Hand-over note: standard-size, high-torque hobby servo

The customer is a radio-control brand that sells under its own name and has its products made under contract. Its buyers drive model cars and boats and fly larger models. They want more steering force from a servo that drops into the tray they already have. It should sell in the middle of the range: price matters, but stripped gears cost the brand more in returns. Volume is 50,000 a year.

**Must fit**
- Tray opening 39.6 × 19.5 mm. The space under the tray is free past both ends.
- Four tray screws on 47.2 × 9.7 mm, through rubber isolators with a 4.7 mm neck.
- Output axis on the long centre line, 9.8 mm from the middle of the screw pattern.
- 23-tooth output spline, 5.9 mm outside, with an M3 horn screw. A horn is supplied. Push rods use 1.3 mm holes, the outermost 12.75 mm from the axis.
- Receiver plug: three contacts at 2.54 mm, supply in the middle, 4.8 to 6 V.

**Must do**
- Stall torque 0.89 N·m at 4.8 V and 1.1 N·m at 6 V.
- 380°/s unloaded at 6 V.
- Work at 0.33 N·m through a run of several minutes.
- Turn 60° each way on pulses of 1 to 2 ms. A bad signal may drive it to the end of its travel at full torque, and nothing may break.
- Free play at the horn no more than 1.5°.

**Limits**
- 50 g, with lead and horn.
- From the mounting face of the lugs: no more than 30 mm down and 20 mm up, horn screw included.
- 0 to 55 °C, with dust and vibration. No water rating is asked for.

The maker is a contract manufacturer of small drives. It has machining, gear cutting, presses, plastic and metal moulding, heat treatment and electronics assembly, and regular suppliers of castings, motors, bearings, fasteners, rubber and cable.

The designer's answer:

**What the push rod asks**

At stall on 6 V the rod in the outermost hole pulls 1,100 / 12.75 = 86 N. The working load is 26 N. The rod pulls sideways well above the case, so the shaft's support matters as much as the gears. The stop must also take 1.1 N·m.

**A motor that fills the opening**

A body of 38.6 × 18.5 mm leaves 0.5 mm all round in the tray. Inside that width a 15.5 mm can fits, 15 mm long, standing at the end away from the output. I order a brushed iron-core motor wound for 14,600 rpm unloaded and 7.4 mN·m at stall on 6 V.

The speed target is 63 rpm, so the reduction must be near 230:1. I take 226.8:1. With 66% efficiency for gears, bridge and lead, stall is 7.4 × 226.8 × 0.66 = 1,110 mN·m on 6 V, and 0.8 of that, 0.89 N·m, on 4.8 V.

**Four meshes on shared axes**

The width limits a wheel to about 16 mm. Three meshes would have to average 6.1:1. Against a 39-tooth last wheel that means a pinion of six teeth, with no room for a bore. Four meshes work: 9:47 and 11:49 at module 0.3, then 10:35 and 14:39 at module 0.4.

One axis per gear in a row would take 8.4 + 9.0 + 9.0 + 10.6 = 37 mm between motor and output, before the 8 mm radius of the output gear. That is too long. So the first and third gears share a centre pin, 10.6 mm from the output, and the second gear stands over the motor pinion. Its wheel is hat-shaped and covers a hood on the deck, from which its own short pin rises. The 20 mm allowed above the lugs leaves height for this.

The pins are 2 mm. The first pinion has only 0.37 mm between bore and tooth root, and a 2.5 mm pin would leave about 0.1 mm.

**Which teeth may be brass**

At stall the last mesh carries 1,100 / 7.8 = 141 N along the pitch line, 150 N normal to the tooth. A brass wheel there would see 0.418 × √(150 × 135,000 / (3.8 × 0.705)) = 1,150 MPa of contact pressure and dent. Only the first wheel and the motor pinion, at 5.5 N, are brass. The second wheel is tempered 42CrMo4. The third wheel and output gear are the same steel, hardened. The three other pinions are case-hardened 16MnCr5.

Bending in the last mesh is about 141 / (3.8 × 0.4 × 0.35) = 265 MPa.

Each compound gear is a pinion whose teeth are topped to a stub and pressed, 0.03 mm tight, into a round hole in its wheel. The teeth bite like a knurl, so no angle has to be matched.

**Holding the shaft against the rod**

The output turns in two 6 × 10 × 2.5 ball bearings, 10 mm apart. The rod acts 6.75 mm above the upper one, which carries 86 × 16.75 / 10 = 144 N from the rod and up to 43 N from the gear. The sum, 187 N, is under the static rating of about 220 N usual for this size, but not by much; at stall, a rod in the innermost hole exceeds it, with 1,100 / 7.9 × 1.675 + 43 = 276 N. Before release the upper bearing must grow, or the brand be asked to give up the inner holes.

The lower bearing sits inside the gear's hub, on a pillar of the deck, and goes on after the first gear. A fixed housing round it would overhang the first wheel by about 2 mm, and that wheel could not drop in.

**A case that keeps the centres**

The case is three pieces of PBT-GF30: bottom cover, middle case with the gear deck, and top cover. An aluminium case was the alternative. The plastic pieces come to about 11 g; in aluminium they would be about 19 g and the servo about 53 g. Glass-filled nylon grows with moisture and would use up part of the centre tolerance.

The lugs belong to the top cover, so the upper bearing's load reaches the tray without crossing a seam. With lugs on the middle case, the seam's thin rim and the screws would have to carry it.

Every gear seat must lie within 0.05 mm of its place from the centre pin. Crush ribs centre the bearings, the motor boss, the short pin and the upper seam, and take up the scatter of the mouldings.

**Feedback and end stops**

A 5 kΩ potentiometer under the deck sends its shaft up through the pillar into the output gear. A nylon key with crush ribs joins them without play, at one angle only.

A lug on the output gear meets two walls of the top cover at 90° each way, beyond the 60° in use. At stall it presses with 1,100 / 6.25 = 176 N on about 5 mm², 35 MPa.

**Board, lead and heat**

The 30 mm of depth lets the 0.8 mm board lie flat below the motor, soldered to its tabs. On edge, it would have only about 3 mm between potentiometer and end wall. It carries an analog controller and a MOSFET bridge. The lead leaves through a rubber grommet that the bottom cover squeezes by 0.4 mm.

Holding the working load, the motor draws about 0.8 A, and the winding takes 0.8² × 2.26 Ω = 1.4 W. Five minutes of that can warm the 13 g motor by 1.4 × 300 / (13 × 0.45) = 72 K, which it should bear; a stall, at about 15 W, only for seconds. A bad signal can hold the servo on its stop for longer, and without a limit that would burn the motor. So the board needs a limiter, not in the model yet: once the current has stayed above 1.2 A for one second, it is chopped down to 0.4 A, until the output reaches the place that the pulse asks for or the pulses ask it to turn back. So it leaves the stop at full torque when the signal is good again. A stall on 4.8 V draws about 2 A and is caught too.

In that second the winding takes 15 J, and its copper, about 1 g, warms by 15 / 0.385 = 39 K. From 55 °C that is 94 °C. The enamel usually bears 155 °C, which leaves 61 K for a motor already warm from a run. That is less than the 72 K above, so the second may have to be shortened. After that the winding takes 0.4² × 2.26 = 0.36 W, or 36 K even at 100 K/W. The price is that more than about 0.5 N·m can be held for only a second; then 0.17 N·m is left, too little to move on against the working load until the pulses ask for the way back.

**Making 50,000 a year**

This volume pays for moulds for the case, the acetal horn, the key and the grommet. The case walls lean 0.5° for release. Wheels and pinions are turned and hobbed. The output gear combines teeth, stop lug, spline and a one-way socket, which would take several cutting set-ups, so it is metal injection moulded, then tapped, hardened, ground on its bearing seats and blackened. Motor, potentiometer, bearings, pins, screws, plug and lead are bought.

**Assembly and service**

The pins go into the deck, then the motor and potentiometer from below. Sensor wires and lead are soldered to the board outside the case; the motor tabs are soldered in place. First gear, second gear, lower bearing, output gear and third gear go in from above. The train is greased and the top cover lowered. A trimmer under the board sets neutral before the bottom cover closes. Four 26 mm screws from below hold all three case pieces, so removing them and the horn opens the gears for repair.

**Check against the brief**

- Stall torque: 0.89 and 1.1 N·m calculated; the 66% is to be tested.
- Speed: 14,600 / 226.8 × 6 = 386°/s before friction, which may take only 1.6%, or the motor must be wound faster; to be tested.
- Several minutes at 0.33 N·m: to be tested.
- Gear teeth: 265 MPa in bending at stall, and tempered 42CrMo4 yields near 900 MPa; shock and wear to be tested.
- Travel: the stops at 90° leave room for 60° each way; the angle per pulse is set by the board and is to be tested. Stop strength: 35 MPa of contact pressure calculated; bending at the walls' roots must still be worked out, and impact is to be tested. Motor held on the stop: not met as drawn; with the limiter, 94 °C calculated after the second at full current, more after a run, then 0.36 W; to be tested.
- Free play: tooth backlash alone gives 0.46°. If every mesh stands open by 0.12 mm it reaches about 1.45°, barely inside the limit, and the gears' play on their pins adds to it. The third gear's 0.02 mm alone gives 0.02 / 7.8 rad = 0.15°, so such a servo misses the limit with 1.6° or more. Not met at these limits: before release, the third pinion must get thicker teeth to suit the centres measured in the cases, and the play is then to be tested.
- Mass: 45.3 g calculated, of 50 g; whether that covers lead, board components, solder and grease is to be worked out, and a sample weighed.
- Tray, screw pattern, output position, spline, rod holes and plug: met, with 38.6 × 18.5 mm in 39.6 × 19.5 mm and the rest drawn to the sizes asked; but at stall a rod in the innermost hole overloads the upper bearing. The grommet stands 2.6 mm out of the end wall, so the servo goes in tilted, lead end first.
- Height: met, 25.7 of 30 mm down and 17.8 of 20 mm up.
- 0 to 55 °C, dust and vibration: to be tested. The seams are stepped, not sealed.
- Price: not costed; pieces, moulds and assembly must be priced first.

I accept three weak spots. The seat positions are closer than a new mould holds, so the moulds are cut steel-safe and corrected after first shots. The short pin's post is only about 0.6 mm thick on one side. The third wheel passes the output shaft's collar with about 0.1 mm. A jammed linkage that draws less than 1.2 A passes the limiter and can burn the motor in time, and so can a bad signal that keeps swinging from stop to stop. That hazard stays open until the limiter also adds up the motor's heat over minutes. Three changes due before release are not yet in the model: its third pinion still has the thinner teeth, its board has no limiter, and its upper bearing is too small for the horn's inner holes.

design.py (build123d, millimetres) builds the pieces and their assembly, and ends with product, the parts list, where each made piece names the folder of its shop programs. Its other words: bodies: what moves as one, the first standing still; joins: how the copies of a body hold; joints: a tree, each at 0 in the pose drawn; stops: copies that meet at the end of a range; couples: gears, screws, belts and cables; cables: drawn only; order: each copy with the way it comes from, and how far; show: about six seconds of the product at work; stands: false if it is held, hung or bolted down; mounted: what a wall, door or bench holds; part_of: the larger machine; yearly: how many are made in a year; spec: the ratings, loads, sizes and flows of such a product; drives: what moves each axis; tools: tool points with their payload; tolerances: datums, sizes and fits that matter, by piece. Part 1 of 2:

FILE: design.py
"""Standard-size analog servo with metal gears, 4.8 to 6 V, 0.89 to 1.1 N m at stall."""

import math

from build123d import *


UP = (Align.CENTER, Align.CENTER, Align.MIN)
DOWN = (Align.CENTER, Align.CENTER, Align.MAX)

# ---- Case: heights are from the floor, x = 0 and y = 0 in its middle
LENGTH, WIDTH, HEIGHT = 38.6, 18.5, 33.7
CORNER_R = 1.5
DRAFT = 0.5  # the walls lean for the mould
SLOPE = math.tan(math.radians(DRAFT))
BASE_TOP = 1.4  # seam over the bottom cover
SEAM = 22.6  # seam under the top cover
WALL_TOP, SHOULDER, LEDGE, SHOULDER_R = 31.2, 31.7, 0.7, 0.3  # the walls end in a ledge round the shoulder
WALL, THIN_WALL = 1.0, 0.8
SEAM_PLAY = 0.06  # round the rims that register the covers
FOOT_R = 0.25  # on the middle case's lower edge

# Crush ribs centre each moulded seat and keep it tight over the moulding's scatter
CRUSH_D, CRUSH, CRUSH_PLAY, CRUSH_LEAD = 0.6, 0.04, 0.04, 0.3  # a rib, what it yields, the seat's play between the ribs, and their lead-in

# Lugs, for rubber isolators on the pattern of a standard servo tray
LUG_SPAN, LUG_BOTTOM, LUG_TOP, LUG_R = 54.0, 25.7, 28.0, 1.2
SEAT_PITCH, SEAT_D, SLOT_W = (47.2, 9.7), 4.7, 3.9
COVE_R, COVE_W = 1.0, 16.6
RIB_W, RIB_ROOT, RIB_TIP = 1.2, 30.6, 28.8

# Gear housing, turret and label
MOUND_W, NOSE_FOOT, NOSE_TOP, MOUND_R = 15.5, -17.9, -13.3, 0.35
SWELL_D, SWELL_DRAFT, SWELL_R = 17.2, 4, 0.15
TURRET_D, TURRET_TOP, TURRET_R, TURRET_COVE = 12.0, 35.6, 1.2, 0.3
NIB_REACH, NIB_W, NIB_TOP = 7.1, 1.2, 34.8
LABEL_X, LABEL_SIZE, LABEL_R, LABEL_T = -7.95, (8.7, 13.4), 1.2, 0.1
RECESS_DEPTH, RECESS_PLAY = 0.2, 0.2

# ---- Gear train: module, pinion teeth, wheel teeth, and the profile shift that the pinion gains and the wheel loses
MESHES = {"motor": (0.3, 9, 47, 0.4), "first": (0.3, 11, 49, 0.35), "second": (0.4, 10, 35, 0.35), "third": (0.4, 14, 39, 0.45)}
PRESSURE_ANGLE = 20
BACKLASH = {"motor": 0.05, "first": 0.05, "second": 0.04, "third": 0.04}  # of each mesh; it comes off the wheel's teeth
PINION_D = {"motor": 3.52, "first": 4.08, "second": 5.04, "third": 6.74}  # topped to a land of 0.4 module in steel, 0.3 in brass
WHEEL_D = {"first": 14.46, "second": 15.09, "third": 14.52, "output": 15.9}
CENTRES = {name: m * (pinion + wheel) / 2 for name, (m, pinion, wheel, _) in MESHES.items()}
RATIOS = {name: wheel / pinion for name, (_, pinion, wheel, _) in MESHES.items()}
PINIONS = {name: dict(module=m, teeth=pinion, shift=x, backlash=0.0) for name, (m, pinion, _, x) in MESHES.items()}
WHEELS = {name: dict(module=MESHES[by][0], teeth=MESHES[by][2], shift=-MESHES[by][3], backlash=BACKLASH[by])
          for name, by in (("first", "motor"), ("second", "first"), ("third", "second"), ("output", "third"))}
OUTPUT_X = LENGTH / 2 - 9.5
CENTRE_X = OUTPUT_X - CENTRES["third"]
SECOND_X = CENTRE_X - CENTRES["second"]
MOTOR_X = CENTRE_X - CENTRES["motor"]
OUTPUT_AXIS = Axis((OUTPUT_X, 0, 0), (0, 0, 1))
POSE, TRAVEL = -1.5, 90  # the horn's angle, and its travel to each stop

# Compound gears: the topped teeth of a hardened pinion are pressed through its wheel's round hole, as a knurl
END_PLAY, GEAR_GAP = 0.1, 0.35  # over and under the gears on each pin, and between wheels that pass each other
GEAR_BORE = {"first": 2.03, "second": 2.03, "third": 2.02}  # the two slim pinions close a little as they are pressed
WHEEL_HOLE, HOLE_LEAD, STUB_PRESS = {"first": 3.5, "second": 4.2, "third": 6.0}, 0.15, 0.03
STUB_D = {name: hole + STUB_PRESS for name, hole in WHEEL_HOLE.items()}
STUB_L = {"first": 1.1, "second": 1.8, "third": 2.2}
PINION_L = {"motor": 2.0, "first": 3.55, "second": 4.4, "third": 6.4}
FACE = {"first": 1.0, "second": 1.8, "third": 2.2, "output": 3.8}
FIRST_Z = 20.65  # underside of the first pinion
FIRST_WHEEL_Z = FIRST_Z + STUB_L["first"] - FACE["first"]
THIRD_Z = FIRST_Z + PINION_L["first"] + END_PLAY / 2
GEARS_TOP = THIRD_Z + PINION_L["third"]
SECOND_Z = GEARS_TOP - PINION_L["second"]
HAT_D, HAT_BORE, HAT_CROWN = 9.6, 8.0, 1.7
HAT_Z = FIRST_WHEEL_Z + FACE["first"] + GEAR_GAP
HAT_H = SECOND_Z + STUB_L["second"] - HAT_Z
MOTOR_PINION_Z = 20.2

# Gear pins: pressed into the deck, and a push fit in the top cover
PIN_D, PIN_CHAMFER, PIN_PRESS, PIN_ROOM = 2.0, 0.15, 0.02, 0.15
PIN_CRUSH = 0.02  # what each rib in the short pin's slender post yields
CENTRE_PIN_Z, CENTRE_PIN_L = 19.1, 13.8
SHORT_PIN_Z, SHORT_PIN_L = 23.9, 8.8
PIN_BOSS_D, ROOF_RIB_W, ROOF_RIB_Z = 4.4, 0.8, 31.3
THRUST_D, THRUST_H = 3.2, 0.3  # the nose of a boss, on which only the pinion rubs

# Output gear and shaft, between two ball bearings MR106
BEARING_ID, BEARING_OD, BEARING_W, BEARING_Z = 6.0, 10.0, 2.5, 32.1
BEARING_TOP = BEARING_Z + BEARING_W
RING_SPLIT, RING_RELIEF = 8.0, 0.2
SLIP = 0.005  # each bearing is pressed into or onto its moulding, and slides on or in the gear
JOURNAL_D, BEARING_BORE = BEARING_ID - SLIP, BEARING_OD + SLIP
OUTPUT_Z, HUB_D, HUB_H = HAT_Z, 11.6, 2.2  # the hub under the teeth holds the lower bearing
GEAR_TOP = OUTPUT_Z + HUB_H + FACE["output"]
COLLAR_D = 6.4
KEY_AF, KEY_FLAT, KEY_L, KEY_PLAY, SOCKET_L = 4.8, 1.8, 2.2, 0.1, 2.4  # the socket is a hexagon that lacks its corner toward the stop lug
KEY_Z = OUTPUT_Z + BEARING_W + RING_RELIEF + SOCKET_L - KEY_L
KEY_RIB_PITCH, KEY_RIB_ANGLE, KEY_GATE_FLAT = 1.5, 125, 2.3  # the gate's vestige stands clear on a flat of its own
SPLINE_TEETH, SPLINE_D, SPLINE_ROOT = 23, 5.9, 5.2
SPLINE_L, SPLINE_PRESS, SHAFT_TOP = 3.2, 0.02, 40.3  # the horn is this much a side tight on it
TAP_D, TAP_PITCH, TAP_DEPTH = 3.0, 0.5, 5.7
STOP_LUG_W, STOP_LUG_R, STOP_LUG_H = 2.4, 7.5, 2.3
STOP_W, STOP_GAP, STOP_GUSSET = 1.8, 0.25, 0.8
BUTTRESS_SIZE, BUTTRESS_PITCH = (3.4, 1.2), 11.8

# Deck and chambers of the middle case
DECK_BOTTOM, DECK_TOP = 18.6, 20.1
SKIRT, WELL_WALL, RIM_H = 0.7, 1.35, 0.9  # the stepped seam: the top cover's skirt, the wall round the gears, and the rim on it
RIM_RIB_PITCH = (27.0, 7.0)
SCREW_PITCH = (33.8, 13.6)
POST_R, POST_BOTTOM, SCREW_HOLE = 1.9, 2.6, 2.0
BOSS_R, SCREW_PILOT, PILOT_TOP = 1.6, 1.35, 30.5
HOOD_D, HOOD_BORE, HOOD_ROOF, HOOD_FRONT, SHUT_DRAFT = 6.8, 4.8, 22.5, 1.15, 3
PARTITION_BOTTOM = 12.0
BOARD_STOP_Y, BOARD_GAP = 7.1, 0.15  # two ribs over the board, and its play to them and to the pegs under it
PILLAR_D, PILLAR_FLARE, SHAFT_HOLE = 7.2, 0.45, 3.3  # the pillar under the lower bearing
POT_COLLAR_D, DECK_RIB_H = 7.2, 1.6  # its root under the deck, ribbed to the walls

# Bottom cover
NOTCH_R = 1.65  # round each screw head
BASE_R, BASE_GAP = 0.4, 0.05
REST_PLACES, REST_D = [(-16.0, 0.0), (10.5, 6.0), (10.5, -6.0)], 1.6  # pegs under the board

# Motor, potentiometer and board
MOTOR_D, MOTOR_L, MOTOR_TOP, MOTOR_CAP = 15.5, 15.0, DECK_BOTTOM, 2.0
MOTOR_BOSS_D, MOTOR_BOSS_H, MOTOR_TAIL_D, MOTOR_SHAFT_D = 5.0, 1.4, 4.0, 1.5
POCKET_PLAY, PINION_PRESS = 0.2, 0.05  # round the can, and in its pinion
MOTOR_HOLES_R, MOTOR_HOLE_DEPTH = 5.5, 2.2  # two tapped holes and a plain one in the can's face
MOTOR_SCREW_D, MOTOR_SCREW_PITCH, MOTOR_SCREW_L, MOTOR_SCREW_HEAD, MOTOR_SCREW_HOLE = 1.6, 0.35, 3, (3.2, 1.3), 1.8  # ISO 7045
PEG_D, PEG_L, PEG_HOLE = 1.4, 1.0, 1.6  # the peg lets the motor in one way round
TAB_PITCH, TAB_SIZE, TAB_HOLE = 11.6, (1.1, 0.3, 1.4), 1.4
POT_W, POT_H, POT_TOP = 11.0, 5.0, DECK_BOTTOM - DECK_RIB_H - 0.1
POT_BOTTOM = POT_TOP - POT_H
POT_BUSH_D, POT_BUSH_H, POT_PLAY = 4.5, 1.5, 0.1
POT_SHAFT_D, POT_FLAT, POT_FLAT_L = 3.0, 0.8, 2.6
POT_SHAFT_TOP = KEY_Z + KEY_L - 0.3
POT_EAR_REACH, POT_EAR_W, POT_EAR_T = 7.6, 3.6, 0.8
POT_TAG_PITCH, POT_TAG_X, POT_TAG_L = 2.5, 4.6, 1.8
BOARD_T, BOARD_ENDS, BOARD_W, BOARD_NOTCH = 0.8, (-17.6, 16.9), 15.6, (14.5, 4.5)
BOARD_TOP = MOTOR_TOP - MOTOR_L
BOARD_Z = BOARD_TOP - BOARD_T
BOARD_TAIL_HOLE = MOTOR_TAIL_D + 0.4
LEAD_PADS = [(14.6, y) for y in (-2.0, 0.0, 2.0)]  # signal, supply, ground
SENSOR_PADS = [(12.6, y) for y in (3.4, 5.0, 6.6)]
LEAD_HOLE, SENSOR_HOLE = 0.9, 0.7

# Lead, grommet and plug
CORE_D, CORE_PITCH, LEAD_Z, SENSOR_WIRE_D = 1.2, 1.25, 4.3, 0.7
LOOP_X, LOOP_R, LOOP_Z, LOOP_STEP, WIRE_BEND = 5.0, 3.4, 6.2, 0.8, 2.6  # slack of the sensor wires, which reach the board outside the case
NECK_W, NECK_H, FLANGE_W, FLANGE_T = 5.6, 3.2, 7.2, 0.9
NECK_SQUEEZE = 0.4  # the bottom cover closes the grommet on the lead
SLEEVE_L, SLEEVE_TAPER = 2.6, 8
HANK_AT, HANK_R, HANK_END = (16.5, 22.0), 10.5, 3 * 360 + 135
PLUG_SIZE, PLUG_PITCH, PLUG_TAIL = (14.0, 7.9, 2.7), 2.54, 8.0

# Horn: each arm is (centre of its round tip, start of its taper, width on the webbed side, link holes)
HORN_TOP, ARM_T, TIP_R, HORN_GUSSET = 41.1, 2.0, 2.15, 4.3
SHORT_ARM = (11.0, 7.1, 4.1, (7.9, 10.7))
LONG_ARM = (13.0, 6.1, 4.9, (10.0, 12.75))
LINK_HOLE, HORN_HUB_D, HORN_BOSS_D, HORN_BOSS_H, HORN_WELL, HORN_HOLE = 1.3, 8.4, 8.2, 0.4, 6.2, 3.2
HORN_Z = SHAFT_TOP - SPLINE_L
WASHER_D, WASHER_T = 6.0, 0.4  # DIN 6797 J for M3
HORN_SCREW_L, HORN_SCREW_HEAD = 6, (5.5, 2.0)  # JIS B 1111 M3, its length
SCREW_D, SCREW_HEAD, CASE_SCREW_L, POT_SCREW_L = 1.7, (2.8, 1.0), 26, 5


def polar(radius, angle):
    return radius * math.cos(angle), radius * math.sin(angle)


def toothed(outside, module, teeth, shift, backlash):
    """An involute outline with a tooth on +x."""
    alpha, pitch_r = math.radians(PRESSURE_ANGLE), module * teeth / 2
    base, tip, root = pitch_r * math.cos(alpha), outside / 2, pitch_r - module * (1.25 - shift)
    thickness = module * (math.pi / 2 + 2 * shift * math.tan(alpha)) - backlash

    def half_angle(radius):
        roll = math.acos(min(base / radius, 1))
        return thickness / (2 * pitch_r) + math.tan(alpha) - alpha - math.tan(roll) + roll

    foot, step = base if base > root + 0.03 else root, 2 * math.pi / teeth
    flank = [(r, half_angle(r)) for r in (foot + share * (tip - foot) for share in (0, 0.12, 0.35, 0.68, 1))]
    edges = []
    for middle in (k * step for k in range(teeth)):
        rising, falling = ([polar(r, middle + side * a) for r, a in flank] for side in (-1, 1))
        before, after, following = (polar(root, middle + a) for a in (-flank[0][1], flank[0][1], step - flank[0][1]))
        arcs = [rising[:3], rising[2:], (rising[-1], polar(tip, middle), falling[-1]), falling[2:], falling[:3], (after, polar(root, middle + step / 2), following)]
        edges += [Edge.make_three_point_arc(*arc) for arc in arcs]
        if foot > root:
            edges += [Edge.make_line(before, rising[0]), Edge.make_line(falling[0], after)]
    face = Face(Wire(edges))
    return face if face.normal_at().Z > 0 else -face


def spline_corners(grow=0.0):
    """The serrations of the output spline, with a tooth on +x."""
    step = 2 * math.pi / SPLINE_TEETH
    tooth = ((SPLINE_ROOT, -0.42), (SPLINE_D, -0.1), (SPLINE_D, 0.1), (SPLINE_ROOT, 0.42))
    return [polar(d / 2 + grow, (k + share) * step) for k in range(SPLINE_TEETH) for d, share in tooth]


def level(z):
    return Plane.XY.offset(z)


def outer_size(z):
    """Length and width of the case at a height; it is widest under the lugs."""
    lean = 2 * SLOPE * abs(z - LUG_BOTTOM)
    return LENGTH - lean, WIDTH - lean


def case_outline(z, inset=0.0, at=None):
    """The case's outline at height z, or at height `at` brought to z, drawn in by inset."""
    at = z if at is None else at
    with BuildSketch(level(z)) as outline:
        RectangleRounded(*(size - 2 * inset for size in outer_size(at)), max(CORNER_R - SLOPE * abs(at - LUG_BOTTOM) - inset, 0.4))
    return outline.sketch


def corner_blocks(z, radius):
    """Four blocks that wrap the screws by this radius and run out through the corners."""
    with BuildSketch(level(z)) as blocks:
        with GridLocations(SCREW_PITCH[0] + 2 * (5 - radius), SCREW_PITCH[1] + 2 * (5 - radius), 2, 2):
            RectangleRounded(10, 10, radius)
    return blocks.sketch


def less_corners(outline, z, radius):
    with BuildSketch(level(z)) as cross:
        add(outline.moved(Location((0, 0, -z))))
        add(corner_blocks(0, radius), mode=Mode.SUBTRACT)
    return cross.sketch


def flatted(z, d, flat, hexagon=False):
    """A circle, or a hexagon of d across flats, cut off toward +x this far from its centre."""
    with BuildSketch(level(z)) as outline:
        if hexagon:
            RegularPolygon(d / 2, 6, major_radius=False)
        else:
            Circle(d / 2)
        with Locations((flat, 0)):
            Rectangle(d, d, align=(Align.MIN, Align.CENTER), mode=Mode.SUBTRACT)
    return outline.sketch


def crush_rib(length):
    """It stands on z = 0, with its lead-in at the top."""
    with BuildPart() as rib:
        Cylinder(CRUSH_D / 2, length - CRUSH_LEAD, align=UP)
        with Locations((0, 0, length)):
            Cone(CRUSH_D / 2, CRUSH_D / 4, CRUSH_LEAD, align=DOWN)
    return rib.part


def mound(inset, bottom):
    """The raised gear housing with its sloped nose and the swelling over the third wheel; with an inset, the room in it."""
    top, rise = HEIGHT - inset * 1.1, (HEIGHT - SHOULDER) / (NOSE_TOP - NOSE_FOOT)
    nose_top = NOSE_TOP + inset * 0.2
    with BuildPart() as housing:
        with BuildSketch(Plane.XZ):
            Polygon((nose_top - (top - bottom) / rise, bottom), (CENTRE_X, bottom), (CENTRE_X, top), (nose_top, top), align=None)
        extrude(amount=MOUND_W / 2 - inset, both=True)
        draft(housing.faces().filter_by(Axis.Y), level(bottom), 2)
        with BuildPart(mode=Mode.PRIVATE) as swelling:
            with BuildSketch(level(bottom)):
                with Locations((CENTRE_X, 0)):
                    Circle(SWELL_D / 2 - inset)
            extrude(amount=top - bottom, taper=1 if inset else SWELL_DRAFT)
            if not inset:
                fillet(swelling.edges().sort_by(Axis.Z)[-1], SWELL_R)
        if not inset:
            sides = [e for e in housing.edges().filter_by(GeomType.LINE) if e.center().Z > bottom + 0.1 and e.length > 3 and abs(e.center().Y) > 1]
            fillet(sides, MOUND_R)
        add(swelling.part)
    return housing.part


def turret_cove(z):
    """The blend where the turret rises from a face at this height."""
    wall = TURRET_D / 2 + 0.03 - (z - SHOULDER) * math.tan(math.radians(1))
    with BuildPart() as cove:
        with BuildSketch(Plane.XZ.shift_origin((OUTPUT_X, 0, 0))):
            with Locations((wall + TURRET_COVE, z + TURRET_COVE)):
                Rectangle(WALL, TURRET_COVE, align=(Align.MAX, Align.MAX))
                Circle(TURRET_COVE, mode=Mode.SUBTRACT)
        revolve(axis=OUTPUT_AXIS)
    return cove.part


def make_top_cover():
    ceiling, boss_bottom = SHOULDER - WALL, GEARS_TOP + END_PLAY
    with BuildPart() as cover:
        extrude(case_outline(LUG_BOTTOM), WALL_TOP - LUG_BOTTOM, taper=DRAFT)
        fillet(cover.edges().group_by(Axis.Z)[-1], SHOULDER_R)
        extrude(case_outline(WALL_TOP, LEDGE), SHOULDER - WALL_TOP, taper=2)
        fillet(cover.edges().group_by(Axis.Z)[-1], SHOULDER_R)
        extrude(case_outline(LUG_BOTTOM), SEAM - LUG_BOTTOM, taper=DRAFT)

        # Lugs with their open seats, coves and ribs
        with BuildSketch(level(LUG_BOTTOM)):
            RectangleRounded(LUG_SPAN, WIDTH, LUG_R)
            with GridLocations(*SEAT_PITCH, 2, 2):
                Circle(SEAT_D / 2, mode=Mode.SUBTRACT)
            with GridLocations(SEAT_PITCH[0] + SEAT_D, SEAT_PITCH[1], 2, 2):
                Rectangle(SEAT_D, SLOT_W, mode=Mode.SUBTRACT)
        extrude(amount=LUG_TOP - LUG_BOTTOM, taper=DRAFT)
        end = outer_size(LUG_TOP + COVE_R)[0] / 2 - 0.01
        with BuildSketch(Plane.XZ):
            Polygon((end - WALL, LUG_TOP), (end + COVE_R, LUG_TOP), (end + COVE_R, LUG_TOP + COVE_R), (end - WALL, LUG_TOP + COVE_R), align=None)
            with Locations((end + COVE_R, LUG_TOP + COVE_R)):
                Circle(COVE_R, mode=Mode.SUBTRACT)
            mirror(about=Plane.YZ)
        extrude(amount=COVE_W / 2, both=True)
        tip = LUG_SPAN / 2 - SLOPE * (LUG_TOP - LUG_BOTTOM)
        with BuildPart(mode=Mode.PRIVATE) as rib:
            with BuildSketch(Plane.XZ):
                Polygon((end - 0.2, LUG_TOP), (tip, LUG_TOP), (tip - SLOPE * (RIB_TIP - LUG_TOP), RIB_TIP), (end - 0.2, RIB_ROOT), align=None)
            extrude(amount=RIB_W / 2, both=True)
            draft(rib.faces().filter_by(Axis.Y), level(LUG_TOP), 1)
        with PolarLocations(0, 2):
            add(rib.part)

        # Gear housing, turret, nib and label recess
        add(mound(0, WALL_TOP))
        with BuildPart(mode=Mode.PRIVATE) as turret:
            with BuildSketch(level(SHOULDER)):
                with Locations((OUTPUT_X, 0)):
                    Circle(TURRET_D / 2 + 0.05)
            extrude(amount=TURRET_TOP - SHOULDER, taper=1)
            fillet(turret.edges().sort_by(Axis.Z)[-1], TURRET_R)
        add(turret.part)
        add(turret_cove(SHOULDER))
        with BuildPart(mode=Mode.PRIVATE) as upper_cove:
            add(turret_cove(HEIGHT))
            with Locations((CENTRE_X, 0, HEIGHT)):
                Cone(SWELL_D / 2 - 0.4, SWELL_D / 2 - 0.4 - TURRET_COVE, TURRET_COVE, align=UP, mode=Mode.INTERSECT)
        add(upper_cove.part)
        with BuildPart(mode=Mode.PRIVATE) as nib:
            with BuildSketch(level(HEIGHT)):
                with Locations((OUTPUT_X - NIB_REACH, 0)):
                    Rectangle(NIB_REACH - BEARING_OD / 2, NIB_W, align=(Align.MIN, Align.CENTER))
            extrude(amount=NIB_TOP - HEIGHT, taper=3)
            fillet(nib.edges().group_by(Axis.Z)[-1], 0.2)
        add(nib.part)
        with BuildSketch(level(HEIGHT)):
            with Locations((LABEL_X, 0)):
                RectangleRounded(*(size + 2 * RECESS_PLAY for size in LABEL_SIZE), LABEL_R + RECESS_PLAY)
        extrude(amount=-RECESS_DEPTH, taper=5, mode=Mode.SUBTRACT)

        # Gear room between the four screw bosses, stepped out for the middle case's rim
        under_ledge = WALL_TOP - WALL
        extrude(less_corners(case_outline(SEAM, SKIRT), SEAM, BOSS_R), RIM_H + 0.15, taper=DRAFT, mode=Mode.SUBTRACT)
        extrude(less_corners(case_outline(SEAM, WALL), SEAM, BOSS_R), under_ledge - SEAM, taper=DRAFT, mode=Mode.SUBTRACT)
        extrude(less_corners(case_outline(under_ledge, WALL + 0.4, at=SEAM), under_ledge, BOSS_R + 0.4), ceiling - under_ledge, taper=3, mode=Mode.SUBTRACT)
        with BuildPart(mode=Mode.PRIVATE) as upper_room:
            add(mound(WALL, ceiling))
            extrude(less_corners(case_outline(ceiling, WALL + 0.5, at=SEAM), ceiling, BOSS_R + 0.5), HEIGHT - ceiling, taper=DRAFT, mode=Mode.INTERSECT)
        add(upper_room.part, mode=Mode.SUBTRACT)
        with Locations(level(SEAM)), GridLocations(*SCREW_PITCH, 2, 2):
            Cone(SCREW_PILOT / 2 + 0.03, SCREW_PILOT / 2 - 0.04, PILOT_TOP - SEAM, align=UP, mode=Mode.SUBTRACT)
            Cone(SCREW_HOLE / 2, SCREW_PILOT / 2, 0.4, align=UP, mode=Mode.SUBTRACT)

        # Ribs under the roof tie the pins' bosses to each other, to the walls and to the collar round the bearing
        with BuildSketch(level(HEIGHT - WALL)):
            for x, span in ((CENTRE_X, SWELL_D), (SECOND_X, MOUND_W)):
                with Locations((x, 0)):
                    Rectangle(ROOF_RIB_W, span - 1.5 * WALL)
            with Locations((OUTPUT_X, 0)):
                Rectangle(OUTPUT_X - SECOND_X, ROOF_RIB_W, align=(Align.MAX, Align.CENTER))
                Circle(BEARING_OD / 2 + THIN_WALL)
        extrude(amount=ROOF_RIB_Z - (HEIGHT - WALL), taper=1)

        # Bearing seat with its crush ribs, relieved over the inner ring
        with BuildSketch(Plane.XZ.shift_origin((OUTPUT_X, 0, 0))):
            seat, relief, hole = (BEARING_OD + CRUSH_PLAY) / 2, RING_SPLIT / 2 + 0.3, BEARING_ID / 2 + 0.25
            Polygon((0, ceiling), (seat + 0.1, ceiling), (seat + 0.08, BEARING_Z - 0.3), (seat, BEARING_Z), (seat, BEARING_TOP), (relief, BEARING_TOP),
                    (relief - RING_RELIEF, BEARING_TOP + RING_RELIEF), (hole, BEARING_TOP + RING_RELIEF), (hole + 0.02, TURRET_TOP), (0, TURRET_TOP), align=None)
        revolve(axis=OUTPUT_AXIS, mode=Mode.SUBTRACT)
        with Locations((OUTPUT_X, 0, BEARING_TOP)), PolarLocations((BEARING_OD + CRUSH_D) / 2 - CRUSH, 8, start_angle=22.5):
            add(crush_rib(BEARING_W), rotation=(180, 0, 0))

        # Sockets for the gear pins
        for x, pin_top, nose in ((CENTRE_X, CENTRE_PIN_Z + CENTRE_PIN_L, PIN_BOSS_D - 0.1), (SECOND_X, SHORT_PIN_Z + SHORT_PIN_L, THRUST_D + 0.1)):
            with Locations((x, 0, boss_bottom + THRUST_H)):
                Cone(PIN_BOSS_D / 2 - 0.05, PIN_BOSS_D / 2, HEIGHT - WALL - boss_bottom - THRUST_H, align=UP)
            with Locations((x, 0, boss_bottom)):
                Cone(THRUST_D / 2, nose / 2, THRUST_H, align=UP)
                Cylinder(PIN_D / 2, pin_top + PIN_ROOM - boss_bottom, align=UP, mode=Mode.SUBTRACT)
                Cone(PIN_D / 2 + PIN_CHAMFER, PIN_D / 2, PIN_CHAMFER, align=UP, mode=Mode.SUBTRACT)

        # The two buttressed walls that the stop lug meets flat
        with BuildSketch(level(ceiling)):
            with Locations((OUTPUT_X - STOP_LUG_W / 2, 0)):
                Rectangle(STOP_W, WIDTH - WALL, align=(Align.MAX, Align.CENTER))
                with GridLocations(0, BUTTRESS_PITCH, 1, 2):
                    Rectangle(*BUTTRESS_SIZE, align=(Align.MAX, Align.CENTER))
                with Locations((-STOP_W, 0)), GridLocations(0, WIDTH - 2 * WALL - 0.2, 1, 2):
                    RegularPolygon(STOP_GUSSET, 4)
            with Locations((OUTPUT_X, 0)):
                Circle(BEARING_OD / 2 + 0.15, mode=Mode.SUBTRACT)
        extrude(amount=GEAR_TOP + STOP_GAP - ceiling, taper=DRAFT)
    return cover.part


def hood_front():
    """The leaning face on which the hood is open toward the first wheel."""
    return Plane((MOTOR_X + HOOD_FRONT, 0, DECK_TOP), z_dir=(-1, 0, -math.tan(math.radians(SHUT_DRAFT))))


def hood():
    """The hood over the motor pinion, with the post for the second gear's pin; the first wheel drops in past its front."""
    top, front = SECOND_Z - END_PLAY, MOTOR_X + HOOD_FRONT
    brow = front - (HOOD_ROOF - DECK_TOP) * math.tan(math.radians(SHUT_DRAFT))
    with BuildPart() as part:
        with Locations((MOTOR_X, 0, DECK_TOP)):
            Cone(HOOD_D / 2, HOOD_D / 2 - 0.05, HOOD_ROOF + WALL - DECK_TOP, align=UP)
        with Locations((SECOND_X, 0, HOOD_ROOF + WALL)):
            Cone(PIN_BOSS_D / 2, PIN_BOSS_D / 2 - 0.05, top - HOOD_ROOF - WALL, align=UP)
        with BuildSketch(Plane.XZ):
            Polygon((front, DECK_TOP), (CENTRE_X, DECK_TOP), (CENTRE_X, top), (brow - SLOPE * (top - HOOD_ROOF), top), (brow, HOOD_ROOF), align=None)
        extrude(amount=HOOD_D, both=True, mode=Mode.SUBTRACT)
    return part.part


def pillar():
    """The pillar on the deck with the ribbed spigot for the lower bearing, cut back where the first wheel passes."""
    shoulder, spigot, top = PILLAR_D / 2, (BEARING_ID - CRUSH_PLAY) / 2, OUTPUT_Z + BEARING_W - 0.1
    with BuildPart() as part:
        with BuildSketch(Plane.XZ.shift_origin((OUTPUT_X, 0, 0))):
            Polygon((0, DECK_TOP), (shoulder + PILLAR_FLARE, DECK_TOP), (shoulder + 0.03, DECK_TOP + PILLAR_FLARE), (shoulder, OUTPUT_Z), (spigot, OUTPUT_Z),
                    (spigot, top - 0.3), (spigot - 0.3, top), (0, top), align=None)
        revolve(axis=OUTPUT_AXIS)
        with Locations((OUTPUT_X, 0, OUTPUT_Z)), PolarLocations((BEARING_ID - CRUSH_D) / 2 + CRUSH, 8, start_angle=22.5):
            add(crush_rib(top - 0.3 - OUTPUT_Z))
        with Locations((CENTRE_X, 0, DECK_TOP + PILLAR_FLARE - 0.1)):
            Cone(WHEEL_D["first"] / 2 + 0.2, WHEEL_D["first"] / 2 + 0.25, top - DECK_TOP, align=UP, mode=Mode.SUBTRACT)
    return part.part


def make_middle_case():
    with BuildPart() as case:
        extrude(case_outline(SEAM), BASE_TOP - SEAM, taper=DRAFT)
        fillet(case.edges().group_by(Axis.Z)[0], FOOT_R)

        # Rim whose crush ribs centre the top cover, and the gear deck inside it
        with BuildSketch(level(SEAM)):
            add(less_corners(case_outline(0, SKIRT + SEAM_PLAY, at=SEAM), 0, POST_R + 0.2))
            add(case_outline(0, WELL_WALL, at=SEAM), mode=Mode.SUBTRACT)
        extrude(amount=RIM_H, taper=2)
        rib_length, rib_width = (size - 2 * (SKIRT - CRUSH) - CRUSH_D for size in outer_size(SEAM))
        for pitch in ((RIM_RIB_PITCH[0], rib_width), (rib_length, RIM_RIB_PITCH[1])):
            with Locations(level(SEAM)), GridLocations(*pitch, 2, 2):
                add(crush_rib(RIM_H))
        extrude(less_corners(case_outline(SEAM, WELL_WALL), SEAM, POST_R), DECK_TOP - SEAM, taper=1, mode=Mode.SUBTRACT)

        # Chamber with a post in each corner
        with BuildPart(mode=Mode.PRIVATE) as chamber:
            extrude(case_outline(BASE_TOP, THIN_WALL), DECK_BOTTOM - BASE_TOP, taper=DRAFT)
            extrude(corner_blocks(POST_BOTTOM, POST_R), DECK_BOTTOM - POST_BOTTOM, taper=-DRAFT, mode=Mode.SUBTRACT)
        add(chamber.part, mode=Mode.SUBTRACT)
        half = (SEAM - POST_BOTTOM) / 2
        with Locations(level(POST_BOTTOM + half)), GridLocations(*SCREW_PITCH, 2, 2):
            Cone(SCREW_HOLE / 2 - 0.05, SCREW_HOLE / 2 + 0.05, half, align=UP, mode=Mode.SUBTRACT)
            Cone(SCREW_HOLE / 2 + 0.05, SCREW_HOLE / 2 - 0.05, half, align=DOWN, mode=Mode.SUBTRACT)

        # Motor pocket: partition and three ribs
        pocket = (MOTOR_D + POCKET_PLAY) / 2
        with BuildSketch(level(DECK_BOTTOM)):
            with Locations((MOTOR_X + pocket, 0)):
                Rectangle(WALL, WIDTH - WALL, align=(Align.MIN, Align.CENTER))
            with Locations((MOTOR_X, 0)):
                with PolarLocations(pocket, 2, start_angle=90):
                    Rectangle(THIN_WALL, WALL, align=(Align.MIN, Align.CENTER))
                with PolarLocations(pocket, 1, start_angle=180):
                    Rectangle(LENGTH / 2 + MOTOR_X - pocket - WALL / 2, WALL, align=(Align.MIN, Align.CENTER))
        extrude(amount=PARTITION_BOTTOM - DECK_BOTTOM, taper=DRAFT)

        # Motor seat: ribbed pilot under the hood, two screw holes and the peg
        add(hood())
        with Locations((MOTOR_X, 0, DECK_BOTTOM)):
            Cylinder((MOTOR_BOSS_D + CRUSH_PLAY) / 2, DECK_TOP - DECK_BOTTOM, align=UP, mode=Mode.SUBTRACT)
            Cone(MOTOR_BOSS_D / 2 + 0.3, MOTOR_BOSS_D / 2, 0.3, align=UP, mode=Mode.SUBTRACT)
            Cone(HOOD_BORE / 2 + 0.05, HOOD_BORE / 2 - 0.05, HOOD_ROOF - DECK_BOTTOM, align=UP, mode=Mode.SUBTRACT)
            with PolarLocations(MOTOR_HOLES_R, 2, start_angle=90):
                Cylinder(MOTOR_SCREW_HOLE / 2, DECK_TOP - DECK_BOTTOM, align=UP, mode=Mode.SUBTRACT)
            with Locations((-MOTOR_HOLES_R, 0)):
                Cone(PEG_D / 2 - 0.15, PEG_D / 2, PEG_L, align=DOWN)
        with Locations((MOTOR_X, 0, DECK_TOP)), PolarLocations((MOTOR_BOSS_D + CRUSH_D) / 2 - CRUSH, 4, start_angle=45):
            add(crush_rib(DECK_TOP - DECK_BOTTOM - 0.3), rotation=(180, 0, 0))

        # Sockets for the gear pins
        with Locations((CENTRE_X, 0, DECK_TOP)):
            Cone(PIN_BOSS_D / 2 + PILLAR_FLARE, PIN_BOSS_D / 2, FIRST_Z - END_PLAY - DECK_TOP, align=UP)
        for x, bottom, top, socket in ((CENTRE_X, CENTRE_PIN_Z, FIRST_Z - END_PLAY, PIN_D - PIN_PRESS), (SECOND_X, SHORT_PIN_Z, SECOND_Z - END_PLAY, PIN_D + CRUSH_PLAY)):
            with Locations((x, 0, top)):
                Cylinder(socket / 2, top - bottom, align=DOWN, mode=Mode.SUBTRACT)
                Cone(socket / 2, PIN_D / 2 + PIN_CHAMFER, PIN_CHAMFER, align=DOWN, mode=Mode.SUBTRACT)

        # The short pin is pressed between three crush ribs, which keep off the thin side of its post
        with Locations((SECOND_X, 0, SHORT_PIN_Z)), PolarLocations((PIN_D + CRUSH_D) / 2 - PIN_CRUSH, 3, start_angle=60):
            add(crush_rib(SECOND_Z - END_PLAY - PIN_CHAMFER - SHORT_PIN_Z))

        # Pillar for the lower bearing; under the deck its root is ribbed to the walls and pilots the potentiometer
        add(pillar())
        with BuildSketch(level(DECK_BOTTOM)):
            with Locations((OUTPUT_X, 0)):
                Circle(POT_COLLAR_D / 2)
                Rectangle(WALL, WIDTH - WALL)
            with Locations((LENGTH / 2 - WALL / 2, 0)):
                Rectangle(LENGTH / 2 - WALL - MOTOR_X - pocket, WALL, align=(Align.MAX, Align.CENTER))
        extrude(amount=-DECK_RIB_H, taper=1)
        with Locations((OUTPUT_X, 0, DECK_BOTTOM - DECK_RIB_H)):
            Cylinder((POT_BUSH_D + POT_PLAY) / 2, POT_BUSH_H, align=UP, mode=Mode.SUBTRACT)
            Cone(POT_BUSH_D / 2 + 0.3, POT_BUSH_D / 2, 0.3, align=UP, mode=Mode.SUBTRACT)
            Cone(SHAFT_HOLE / 2 + 0.08, SHAFT_HOLE / 2 - 0.05, OUTPUT_Z + BEARING_W - DECK_BOTTOM + DECK_RIB_H, align=UP, mode=Mode.SUBTRACT)
        with Locations((OUTPUT_X - POT_EAR_REACH, 0, POT_BOTTOM + POT_EAR_T)):
            reach = DECK_BOTTOM - POT_BOTTOM - POT_EAR_T
            Cone(BOSS_R, BOSS_R + 0.06, reach, align=UP)
            Cone(SCREW_PILOT / 2 + 0.02, SCREW_PILOT / 2 - 0.04, reach, align=UP, mode=Mode.SUBTRACT)

        # Stops over the board, and the notch for the grommet
        with BuildSketch(level(DECK_BOTTOM)):
            with Locations((OUTPUT_X, 0)), PolarLocations(BOARD_STOP_Y, 2, start_angle=90):
                Rectangle((WIDTH - WALL) / 2 - BOARD_STOP_Y, THIN_WALL, align=(Align.MIN, Align.CENTER))
        extrude(amount=BOARD_TOP + BOARD_GAP - DECK_BOTTOM, taper=DRAFT)
        with BuildSketch(Plane.YZ.offset(LENGTH / 2 - 2)):
            with Locations((0, BASE_TOP)):
                Trapezoid(NECK_W + 0.1, LEAD_Z + (NECK_H - NECK_SQUEEZE) / 2 - BASE_TOP, 89, align=(Align.CENTER, Align.MIN))
        extrude(amount=3, mode=Mode.SUBTRACT)
    return case.part


def make_bottom_cover():
    plate_top = BASE_TOP - BASE_GAP
    with BuildPart() as cover:
        extrude(case_outline(plate_top, at=BASE_TOP), -plate_top, taper=1)
        fillet(cover.edges().group_by(Axis.Z)[0], BASE_R)
        extrude(corner_blocks(plate_top, NOTCH_R), -plate_top, taper=-1, mode=Mode.SUBTRACT)

        # Rim and screw ears inside the middle case
        extrude(case_outline(plate_top, THIN_WALL + SEAM_PLAY, at=BASE_TOP), POST_BOTTOM - plate_top, taper=2)
        tray = less_corners(case_outline(POST_BOTTOM, 2 * THIN_WALL + 0.1, at=BASE_TOP), POST_BOTTOM, NOTCH_R + WALL)
        extrude(tray, WALL - POST_BOTTOM, taper=1, mode=Mode.SUBTRACT)
        with Locations(level(plate_top)), GridLocations(*SCREW_PITCH, 2, 2):
            Cone(SCREW_D / 2 + 0.07, SCREW_D / 2 + 0.1, POST_BOTTOM - plate_top, align=UP, mode=Mode.SUBTRACT)

        # Tongue under the grommet, and pegs under the board
        with BuildSketch(level(plate_top)):
            with Locations((outer_size(BASE_TOP)[0] / 2, 0)):
                Rectangle(THIN_WALL + 0.3, NECK_W - 0.1, align=(Align.MAX, Align.CENTER))
        extrude(amount=LEAD_Z - (NECK_H - NECK_SQUEEZE) / 2 - plate_top, taper=1)
        with Locations(level(WALL)), Locations(*REST_PLACES):
            Cone(REST_D / 2, REST_D / 2 - 0.1, BOARD_Z - BOARD_GAP - WALL, align=UP)
    return cover.part


def make_label():
    with BuildPart() as label:
        with BuildSketch():
            RectangleRounded(*LABEL_SIZE, LABEL_R)
        extrude(amount=LABEL_T)
    return label.part


def horn_arm(centre, knee, web, side):
    """An arm along +x, webbed and tapered toward side * y and straight along its other edge."""
    touch = math.atan2(web, knee - centre) - math.acos(TIP_R / math.hypot(web, knee - centre))
    x, y = polar(TIP_R, touch)
    with BuildSketch() as arm:
        corners = [(0, -TIP_R), (centre, -TIP_R), (centre + x, y), (knee, web), (0, web)]
        Polygon(*[(px, side * py) for px, py in corners[::side]], align=None)
        with Locations((centre, 0)):
            Circle(TIP_R)
    return arm.sketch


def make_horn():
    """Built from the foot of its hub."""
    top = HORN_TOP - HORN_Z
    with BuildPart() as horn:
        with BuildSketch(level(top - ARM_T)) as cross:
            for arm, turn, side in ((SHORT_ARM, 0, 1), (LONG_ARM, 90, -1), (SHORT_ARM, 180, -1), (LONG_ARM, 270, 1)):
                add(horn_arm(*arm[:3], side), rotation=turn)
            Polygon((0, 0), (-HORN_GUSSET, -TIP_R), (-TIP_R, -HORN_GUSSET), align=None)
            fillet(cross.vertices().filter_by(lambda v: math.hypot(v.X, v.Y) < 9), 0.8)
        extrude(amount=ARM_T)
        draft(horn.faces().filter_by(Axis.Z, reverse=True), level(top - ARM_T), 1)
        fillet(horn.edges().group_by(Axis.Z)[-1], 0.25)
        Cone(HORN_HUB_D / 2 - 0.05, HORN_HUB_D / 2, top - ARM_T, align=UP)
        with Locations((0, 0, top)):
            Cone(HORN_BOSS_D / 2, HORN_BOSS_D / 2 - HORN_BOSS_H, HORN_BOSS_H, align=UP)
            Cone(HORN_WELL / 2, HORN_WELL / 2 + 0.05, HORN_BOSS_H, align=UP, mode=Mode.SUBTRACT)
        with BuildSketch():
            Polygon(*spline_corners(-SPLINE_PRESS), align=None)
        extrude(amount=SPLINE_L, mode=Mode.SUBTRACT)
        Cone(SPLINE_D / 2 + 0.15, SPLINE_D / 2 - 0.35, 0.5, align=UP, mode=Mode.SUBTRACT)
        with Locations((0, 0, SPLINE_L)):
            Cone(HORN_HOLE / 2, HORN_HOLE / 2 + 0.02, top - SPLINE_L, align=UP, mode=Mode.SUBTRACT)
        places = [(side * r, 0) for r in SHORT_ARM[3] for side in (-1, 1)] + [(0, side * r) for r in LONG_ARM[3] for side in (-1, 1)]
        with Locations(level(top - ARM_T)), Locations(*places):
            Cone(LINK_HOLE / 2, LINK_HOLE / 2 + 0.02, ARM_T, align=UP, mode=Mode.SUBTRACT)
    return horn.part


def compound_pinion(name):
    """Teeth over the whole length, topped to a stub on z = 0 that carries the wheel."""
    with BuildPart() as pinion:
        extrude(toothed(PINION_D[name], **PINIONS[name]), PINION_L[name])
        with BuildSketch(Plane.XZ):
            stub, out = STUB_D[name] / 2, PINION_D[name]
            Polygon((stub - 0.1, 0), (out, 0), (out, STUB_L[name]), (stub, STUB_L[name]), (stub, 0.2), align=None)
        revolve(axis=Axis.Z, mode=Mode.SUBTRACT)
        Cylinder(GEAR_BORE[name] / 2, PINION_L[name], align=UP, mode=Mode.SUBTRACT)
    return pinion.part


def flat_wheel(name, seat_up):
    """Its hole has a lead-in on the face that seats on the pinion's shoulder."""
    with BuildPart() as wheel:
        extrude(toothed(WHEEL_D[name], **WHEELS[name]), FACE[name])
        Cylinder(WHEEL_HOLE[name] / 2, FACE[name], align=UP, mode=Mode.SUBTRACT)
        chamfer(wheel.edges(Select.LAST).filter_by(GeomType.CIRCLE).sort_by(Axis.Z)[-1 if seat_up else 0], HOLE_LEAD)
    return wheel.part


def make_motor_pinion():
    with BuildPart() as pinion:
        extrude(toothed(PINION_D["motor"], **PINIONS["motor"]), PINION_L["motor"])
        Cylinder((MOTOR_SHAFT_D - PINION_PRESS) / 2, PINION_L["motor"], align=UP, mode=Mode.SUBTRACT)
    return pinion.part


def make_first_pinion():
    return compound_pinion("first")


def make_second_pinion():
    return compound_pinion("second")


def make_third_pinion():
    return compound_pinion("third")


def make_first_wheel():
    return flat_wheel("first", seat_up=True)


def make_third_wheel():
    return flat_wheel("third", seat_up=False)


def make_second_wheel():
    """Hat-shaped, so that it stands over the motor pinion's hood."""
    hole = WHEEL_HOLE["second"] / 2
    with BuildPart() as wheel:
        extrude(toothed(WHEEL_D["second"], **WHEELS["second"]), FACE["second"])
        Cylinder(HAT_D / 2, HAT_H, align=UP)
        chamfer(wheel.edges().sort_by(Axis.Z)[-1], 0.3)
        Cylinder(HAT_BORE / 2, HAT_H - HAT_CROWN, align=UP, mode=Mode.SUBTRACT)
        with Locations((0, 0, HAT_H)):
            Cylinder(hole, HAT_CROWN, align=DOWN, mode=Mode.SUBTRACT)
            Cone(hole, hole + HOLE_LEAD, HOLE_LEAD, align=DOWN, mode=Mode.SUBTRACT)
    return wheel.part


def output_gear(stock=0.0):
    """Built from the foot of its hub, with stock on the two bearing seats."""
    top, face, shoulder, neck = (z - OUTPUT_Z for z in (SHAFT_TOP, GEAR_TOP, BEARING_Z - END_PLAY, BEARING_TOP))
    journal, bore, relief, floor = JOURNAL_D / 2 + stock, BEARING_BORE / 2 - stock, RING_SPLIT / 2 + 0.3, BEARING_W + RING_RELIEF
    with BuildPart() as gear:
        with BuildSketch(Plane.XZ):
            Polygon((0, 0), (HUB_D / 2 - 0.03, 0), (HUB_D / 2, HUB_H), (COLLAR_D / 2 + 0.04, face), (COLLAR_D / 2, shoulder), (journal, shoulder), (journal, neck),
                    (SPLINE_D / 2, neck + 0.3), (SPLINE_D / 2, top - 0.4), (SPLINE_D / 2 - 0.4, top), (0, top), align=None)
        revolve(axis=Axis.Z)
        with BuildSketch(level(top)):
            Circle(SPLINE_D)
            Polygon(*spline_corners(), align=None, mode=Mode.SUBTRACT)
        extrude(amount=-SPLINE_L - 0.3, mode=Mode.SUBTRACT)
        with BuildSketch(level(HUB_H)):
            add(toothed(WHEEL_D["output"], **WHEELS["output"]))
        extrude(amount=FACE["output"])
        with BuildSketch(level(face)):
            Rectangle(STOP_LUG_R, STOP_LUG_W, align=(Align.MIN, Align.CENTER))
        extrude(amount=STOP_LUG_H, taper=DRAFT)

        # Seat of the lower bearing, relieved over its inner ring and at the corner for the grinding wheel
        with BuildSketch(Plane.XZ):
            Polygon((0, 0), (bore + 0.3, 0), (bore, 0.3), (bore, floor), (bore - 0.2, floor), (bore - 0.2 - RING_RELIEF, BEARING_W), (relief, BEARING_W),
                    (relief - RING_RELIEF, floor), (0, floor), align=None)
        revolve(axis=Axis.Z, mode=Mode.SUBTRACT)

        # One-way socket for the drive key, with its lead-in, and M3 for the horn screw
        extrude(flatted(floor, KEY_AF, KEY_FLAT, hexagon=True), SOCKET_L, mode=Mode.SUBTRACT)
        chamfer(gear.edges(Select.LAST).group_by(Axis.Z)[0], CRUSH_LEAD)
        with Locations((0, 0, top)):
            Cylinder((TAP_D - TAP_PITCH) / 2, top, align=DOWN, mode=Mode.SUBTRACT)
            Cylinder(TAP_D / 2, TAP_DEPTH, align=DOWN, mode=Mode.SUBTRACT)
    return gear.part


def make_output_gear():
    return output_gear()


def make_drive_key():
    """One flat outside and one inside: it fits the gear and the potentiometer at one angle only, either way up."""
    with BuildPart() as key:
        with BuildSketch():
            add(flatted(0, KEY_AF - KEY_PLAY, KEY_FLAT - KEY_PLAY / 2, hexagon=True))
            Rectangle(2 * KEY_GATE_FLAT, KEY_AF, mode=Mode.INTERSECT)
            add(flatted(0, POT_SHAFT_D + KEY_PLAY, POT_FLAT + KEY_PLAY / 2), mode=Mode.SUBTRACT)

            # Four crush ribs outside and four inside keep all play out of the feedback
            sunk = CRUSH_D / 2 - CRUSH
            with GridLocations(KEY_RIB_PITCH, KEY_AF - 2 * sunk, 2, 2):
                Circle(CRUSH_D / 2)
            for side in (-1, 1):
                with Locations((POT_FLAT + sunk, side * KEY_RIB_PITCH / 2), polar(POT_SHAFT_D / 2 + sunk, math.radians(side * KEY_RIB_ANGLE))):
                    Circle(CRUSH_D / 2)
        extrude(amount=KEY_L)
    return key.part


def make_grommet():
    """Built on the lead's axis, x = 0 at the outside of the end wall."""
    wall = THIN_WALL + 0.1
    with BuildPart() as grommet:
        with BuildSketch(Plane.YZ):
            RectangleRounded(FLANGE_W, NECK_H + 1, 0.8)
        extrude(amount=SLEEVE_L, taper=SLEEVE_TAPER)
        with BuildSketch(Plane.YZ):
            RectangleRounded(NECK_W, NECK_H, 0.3)
        extrude(amount=-wall)
        with BuildSketch(Plane.YZ.offset(-wall)):
            with Locations((0, 0.4 + NECK_SQUEEZE / 4)):
                RectangleRounded(FLANGE_W, NECK_H + 0.8 - NECK_SQUEEZE / 2, 0.5)
        extrude(amount=-FLANGE_T)
        with BuildSketch(Plane.YZ):
            SlotCenterToCenter(2 * CORE_PITCH, CORE_D)
        extrude(amount=SLEEVE_L, both=True, mode=Mode.SUBTRACT)
    return grommet.part


def board_outline():
    """Outline of the board, cut back round the case's posts."""
    (left, right), (x, y), side = BOARD_ENDS, BOARD_NOTCH, BOARD_W / 2
    upper = [(right, y), (x, y), (x, side), (-x, side), (-x, y), (left, y)]
    with BuildSketch() as outline:
        Polygon(*upper, *[(px, -py) for px, py in reversed(upper)], align=None)
        fillet(outline.vertices(), 1.0)
    return outline.sketch


def make_board():
    tabs = [(MOTOR_X, side * TAB_PITCH / 2) for side in (-1, 1)]
    with BuildPart() as board:
        extrude(board_outline(), BOARD_T)
        for places, d in (([(MOTOR_X, 0)], BOARD_TAIL_HOLE), (tabs, TAB_HOLE), (LEAD_PADS, LEAD_HOLE), (SENSOR_PADS, SENSOR_HOLE)):
            with Locations(*places):
                Cylinder(d / 2, BOARD_T, align=UP, mode=Mode.SUBTRACT)
    return board.part


# ---- Bought parts
def make_motor():
    """The can's front face is on z = 0."""
    with BuildPart() as motor:
        Cylinder(MOTOR_D / 2, MOTOR_L - MOTOR_CAP, align=DOWN)
        fillet(motor.edges().sort_by(Axis.Z)[-1], 0.5)
        Cylinder(MOTOR_D / 2 - 0.3, MOTOR_L, align=DOWN)
        Cylinder(MOTOR_BOSS_D / 2, MOTOR_BOSS_H, align=UP)
        with Locations((0, 0, MOTOR_BOSS_H)):
            Cylinder(MOTOR_SHAFT_D / 2 + 0.02, MOTOR_L, align=DOWN, mode=Mode.SUBTRACT)
        with PolarLocations(MOTOR_HOLES_R, 2, start_angle=90):
            Cylinder(MOTOR_SCREW_D / 2, MOTOR_HOLE_DEPTH, align=DOWN, mode=Mode.SUBTRACT)
        with Locations((-MOTOR_HOLES_R, 0)):
            Cylinder(PEG_HOLE / 2, MOTOR_HOLE_DEPTH, align=DOWN, mode=Mode.SUBTRACT)
        with Locations((0, 0, -MOTOR_L)):
            Cylinder(MOTOR_TAIL_D / 2, BOARD_T, align=DOWN)
            with GridLocations(0, TAB_PITCH, 1, 2):
                Box(*TAB_SIZE, align=DOWN)
    return motor.part


def make_motor_rotor():
    with BuildPart() as rotor:
        with Locations((0, 0, MOTOR_BOSS_H - MOTOR_L + 0.05)):
            Cylinder(MOTOR_SHAFT_D / 2, MOTOR_L - MOTOR_BOSS_H - 0.05 + MOTOR_PINION_Z + PINION_L["motor"] - MOTOR_TOP, align=UP)
        chamfer(rotor.edges().sort_by(Axis.Z)[-1], 0.15)
    return rotor.part


def make_potentiometer():
    """Its back is on z = 0."""
    with BuildPart() as pot:
        with BuildSketch():
            RectangleRounded(POT_W, POT_W, 1.0)
        extrude(amount=POT_H)
        Cylinder(POT_BUSH_D / 2, POT_H + POT_BUSH_H, align=UP)
        with Locations((0, 0, WALL)):
            Cylinder(POT_SHAFT_D / 2 + 0.02, POT_H + POT_BUSH_H, align=UP, mode=Mode.SUBTRACT)
        with BuildSketch():
            with Locations((-POT_EAR_REACH / 2, 0)):
                SlotCenterToCenter(POT_EAR_REACH, POT_EAR_W)
            with Locations((-POT_EAR_REACH, 0)):
                Circle(SCREW_HOLE / 2, mode=Mode.SUBTRACT)
        extrude(amount=POT_EAR_T)
        with Locations((POT_TAG_X, 0)), GridLocations(0, POT_TAG_PITCH, 1, 3):
            Box(0.3, 1.0, POT_TAG_L, align=DOWN)
    return pot.part


def make_potentiometer_shaft():
    top = POT_SHAFT_TOP - POT_BOTTOM
    with BuildPart() as shaft:
        with Locations((0, 0, WALL + 0.05)):
            Cylinder(POT_SHAFT_D / 2, top - POT_FLAT_L - WALL - 0.05, align=UP)
        extrude(flatted(top - POT_FLAT_L, POT_SHAFT_D, POT_FLAT), POT_FLAT_L)
        chamfer(shaft.edges().group_by(Axis.Z)[-1], CRUSH_LEAD)
    return shaft.part


def ring(bore, outside, width, edge):
    with BuildPart() as part:
        Cylinder(outside / 2, width, align=UP)
        Cylinder(bore / 2, width, align=UP, mode=Mode.SUBTRACT)
        chamfer(part.edges().filter_by(GeomType.CIRCLE), edge)
    return part.part


def make_bearing_inner_ring():
    return ring(BEARING_ID, RING_SPLIT - 0.05, BEARING_W, 0.1)

def make_bearing_outer_ring():
    return ring(RING_SPLIT + 0.05, BEARING_OD, BEARING_W, 0.1)


def gear_pin(length):
    with BuildPart() as pin:
        Cylinder(PIN_D / 2, length, align=UP)
        chamfer(pin.edges().filter_by(GeomType.CIRCLE), PIN_CHAMFER)
    return pin.part


def make_centre_pin():
    return gear_pin(CENTRE_PIN_L)


def make_short_pin():
    return gear_pin(SHORT_PIN_L)


def pan_screw(d, length, head_d, head_h):
    """A pan head with a cross recess; the head bears on z = 0."""
    with BuildPart() as screw:
        Cylinder(head_d / 2, head_h, align=UP)
        fillet(screw.edges().sort_by(Axis.Z)[-1], 0.55 * head_h)
        Cylinder(d / 2, length, align=DOWN)
        chamfer(screw.edges().sort_by(Axis.Z)[0], 0.12 * d)
        with BuildSketch(Plane.XZ) as wing:
            Polygon((-0.1 * head_d, 0.25 * head_h), (0.1 * head_d, 0.25 * head_h), (0.37 * head_d, head_h), (-0.37 * head_d, head_h), align=None)
        with BuildPart(mode=Mode.PRIVATE) as slot:
            extrude(wing.sketch, 0.085 * head_d, both=True)
        with PolarLocations(0, 2, angular_range=180):
            add(slot.part, mode=Mode.SUBTRACT)
        with Locations((0, 0, 0.25 * head_h)):
            Cone(0.05 * head_d, 0.25 * head_d, 0.75 * head_h, align=UP, mode=Mode.SUBTRACT)
    return screw.part


def make_horn_screw():
    return pan_screw(TAP_D, HORN_SCREW_L, *HORN_SCREW_HEAD)


def make_case_screw():
    return pan_screw(SCREW_D, CASE_SCREW_L, *SCREW_HEAD)


def make_sensor_screw():
    return pan_screw(SCREW_D, POT_SCREW_L, *SCREW_HEAD)


def make_motor_screw():
    return pan_screw(MOTOR_SCREW_D, MOTOR_SCREW_L, *MOTOR_SCREW_HEAD)


def make_lock_washer():
    with BuildPart() as washer:
        with BuildSketch():
            Circle(WASHER_D / 2)
            Circle(HORN_HOLE / 2, mode=Mode.SUBTRACT)
            with PolarLocations(HORN_HOLE / 2, 6):
                Rectangle(1.2, 0.6, mode=Mode.SUBTRACT)
        extrude(amount=WASHER_T)
    return washer.part


def make_plug():
    """The cores enter at x = 0; it lies on z = 0."""
    length, width, thickness = PLUG_SIZE
    with BuildPart() as plug:
        Box(*PLUG_SIZE, align=(Align.MIN, Align.CENTER, Align.MIN))
        chamfer(plug.edges().filter_by(Axis.X).group_by(Axis.Z)[0], 0.6)  # the chamfers key it in the receiver
        with Locations((0, 0, thickness / 2)), GridLocations(0, PLUG_PITCH, 1, 3):
            Box(4, 1.7, 1.7, mode=Mode.SUBTRACT)
            with Locations((length, 0, 0)):
                Box(12, 0.9, 0.9, mode=Mode.SUBTRACT)
            with Locations((length / 2, 0, thickness / 2)):
                Box(2.5, 1.5, 0.6, mode=Mode.SUBTRACT)
    return plug.part


# ---- Where things stand
THIRD_TURN = -POSE * RATIOS["third"]
SECOND_TURN = -THIRD_TURN * RATIOS["second"]
FIRST_TURN = -SECOND_TURN * RATIOS["first"]
MOTOR_TURN = -FIRST_TURN * RATIOS["motor"]
SCREW_PLACES = [(sx * SCREW_PITCH[0] / 2, sy * SCREW_PITCH[1] / 2) for sx in (-1, 1) for sy in (-1, 1)]
END_WALL = outer_size(LEAD_Z + NECK_H)[0] / 2
PLUG_HEADING = HANK_END + 90
PLUG_AT = Vector(*HANK_AT) + Vector(*polar(HANK_R, math.radians(HANK_END))) + Vector(*polar(PLUG_TAIL, math.radians(PLUG_HEADING)))


def on_axis(x, z, turn=0.0):
    return Location((x, 0, z), (0, 0, turn))


def lead_core(k):
    """Core k (-1, 0 or 1): from its pad through the grommet, round a hank on the floor, and into the plug."""
    y, bend, bend_x = k * CORE_PITCH, 5.0, END_WALL + SLEEVE_L - 0.2
    way = [([*LEAD_PADS[k + 1], BOARD_TOP + CORE_D / 2], [1, 0, 0]), ([END_WALL - 1.9, y, LEAD_Z], [1, 0, 0]), ([bend_x, y, LEAD_Z], [1, 0, 0])]
    for angle in map(math.radians, (45, 90)):
        way.append(([bend_x + (bend - y) * math.sin(angle), bend - (bend - y) * math.cos(angle), LEAD_Z], [*polar(1, angle), 0]))
    for degrees in range(0, HANK_END + 1, 45):
        angle, drop = math.radians(degrees), (LEAD_Z - CORE_D / 2) * degrees / HANK_END
        dx, dy = polar(HANK_R - y, angle)
        way.append(([HANK_AT[0] + dx, HANK_AT[1] + dy, LEAD_Z - drop], [*polar(1, angle + math.pi / 2), 0]))
    heading = math.radians(PLUG_HEADING)
    end = PLUG_AT + Vector(*polar(k * PLUG_PITCH, heading + math.pi / 2)) + Vector(*polar(1.5, heading))
    way.append(([end.X, end.Y, PLUG_SIZE[2] / 2], [*polar(1, heading), 0]))
    return [["case", point, direction] for point, direction in way]


def sensor_wire(k):
    """Wire k: up from its pad, round a loop over the board, and up to its tag."""
    (x, y), z, tag_x, tag_y = SENSOR_PADS[k], LOOP_Z + k * LOOP_STEP, OUTPUT_X + POT_TAG_X, (k - 1) * POT_TAG_PITCH
    way = [([x, y, BOARD_TOP], [0, 0, 1]), ([x - (z - BOARD_TOP), y, z], [-1, 0, 0]), ([LOOP_X, y, z], [-1, 0, 0]), ([LOOP_X - LOOP_R, y - LOOP_R, z], [0, -1, 0]),
           ([LOOP_X, y - 2 * LOOP_R, z], [1, 0, 0]), ([tag_x - WIRE_BEND, tag_y, z], [1, 0, 0]), ([tag_x, tag_y, POT_BOTTOM - POT_TAG_L], [0, 0, 1])]
    return [["case", point, direction] for point, direction in way]
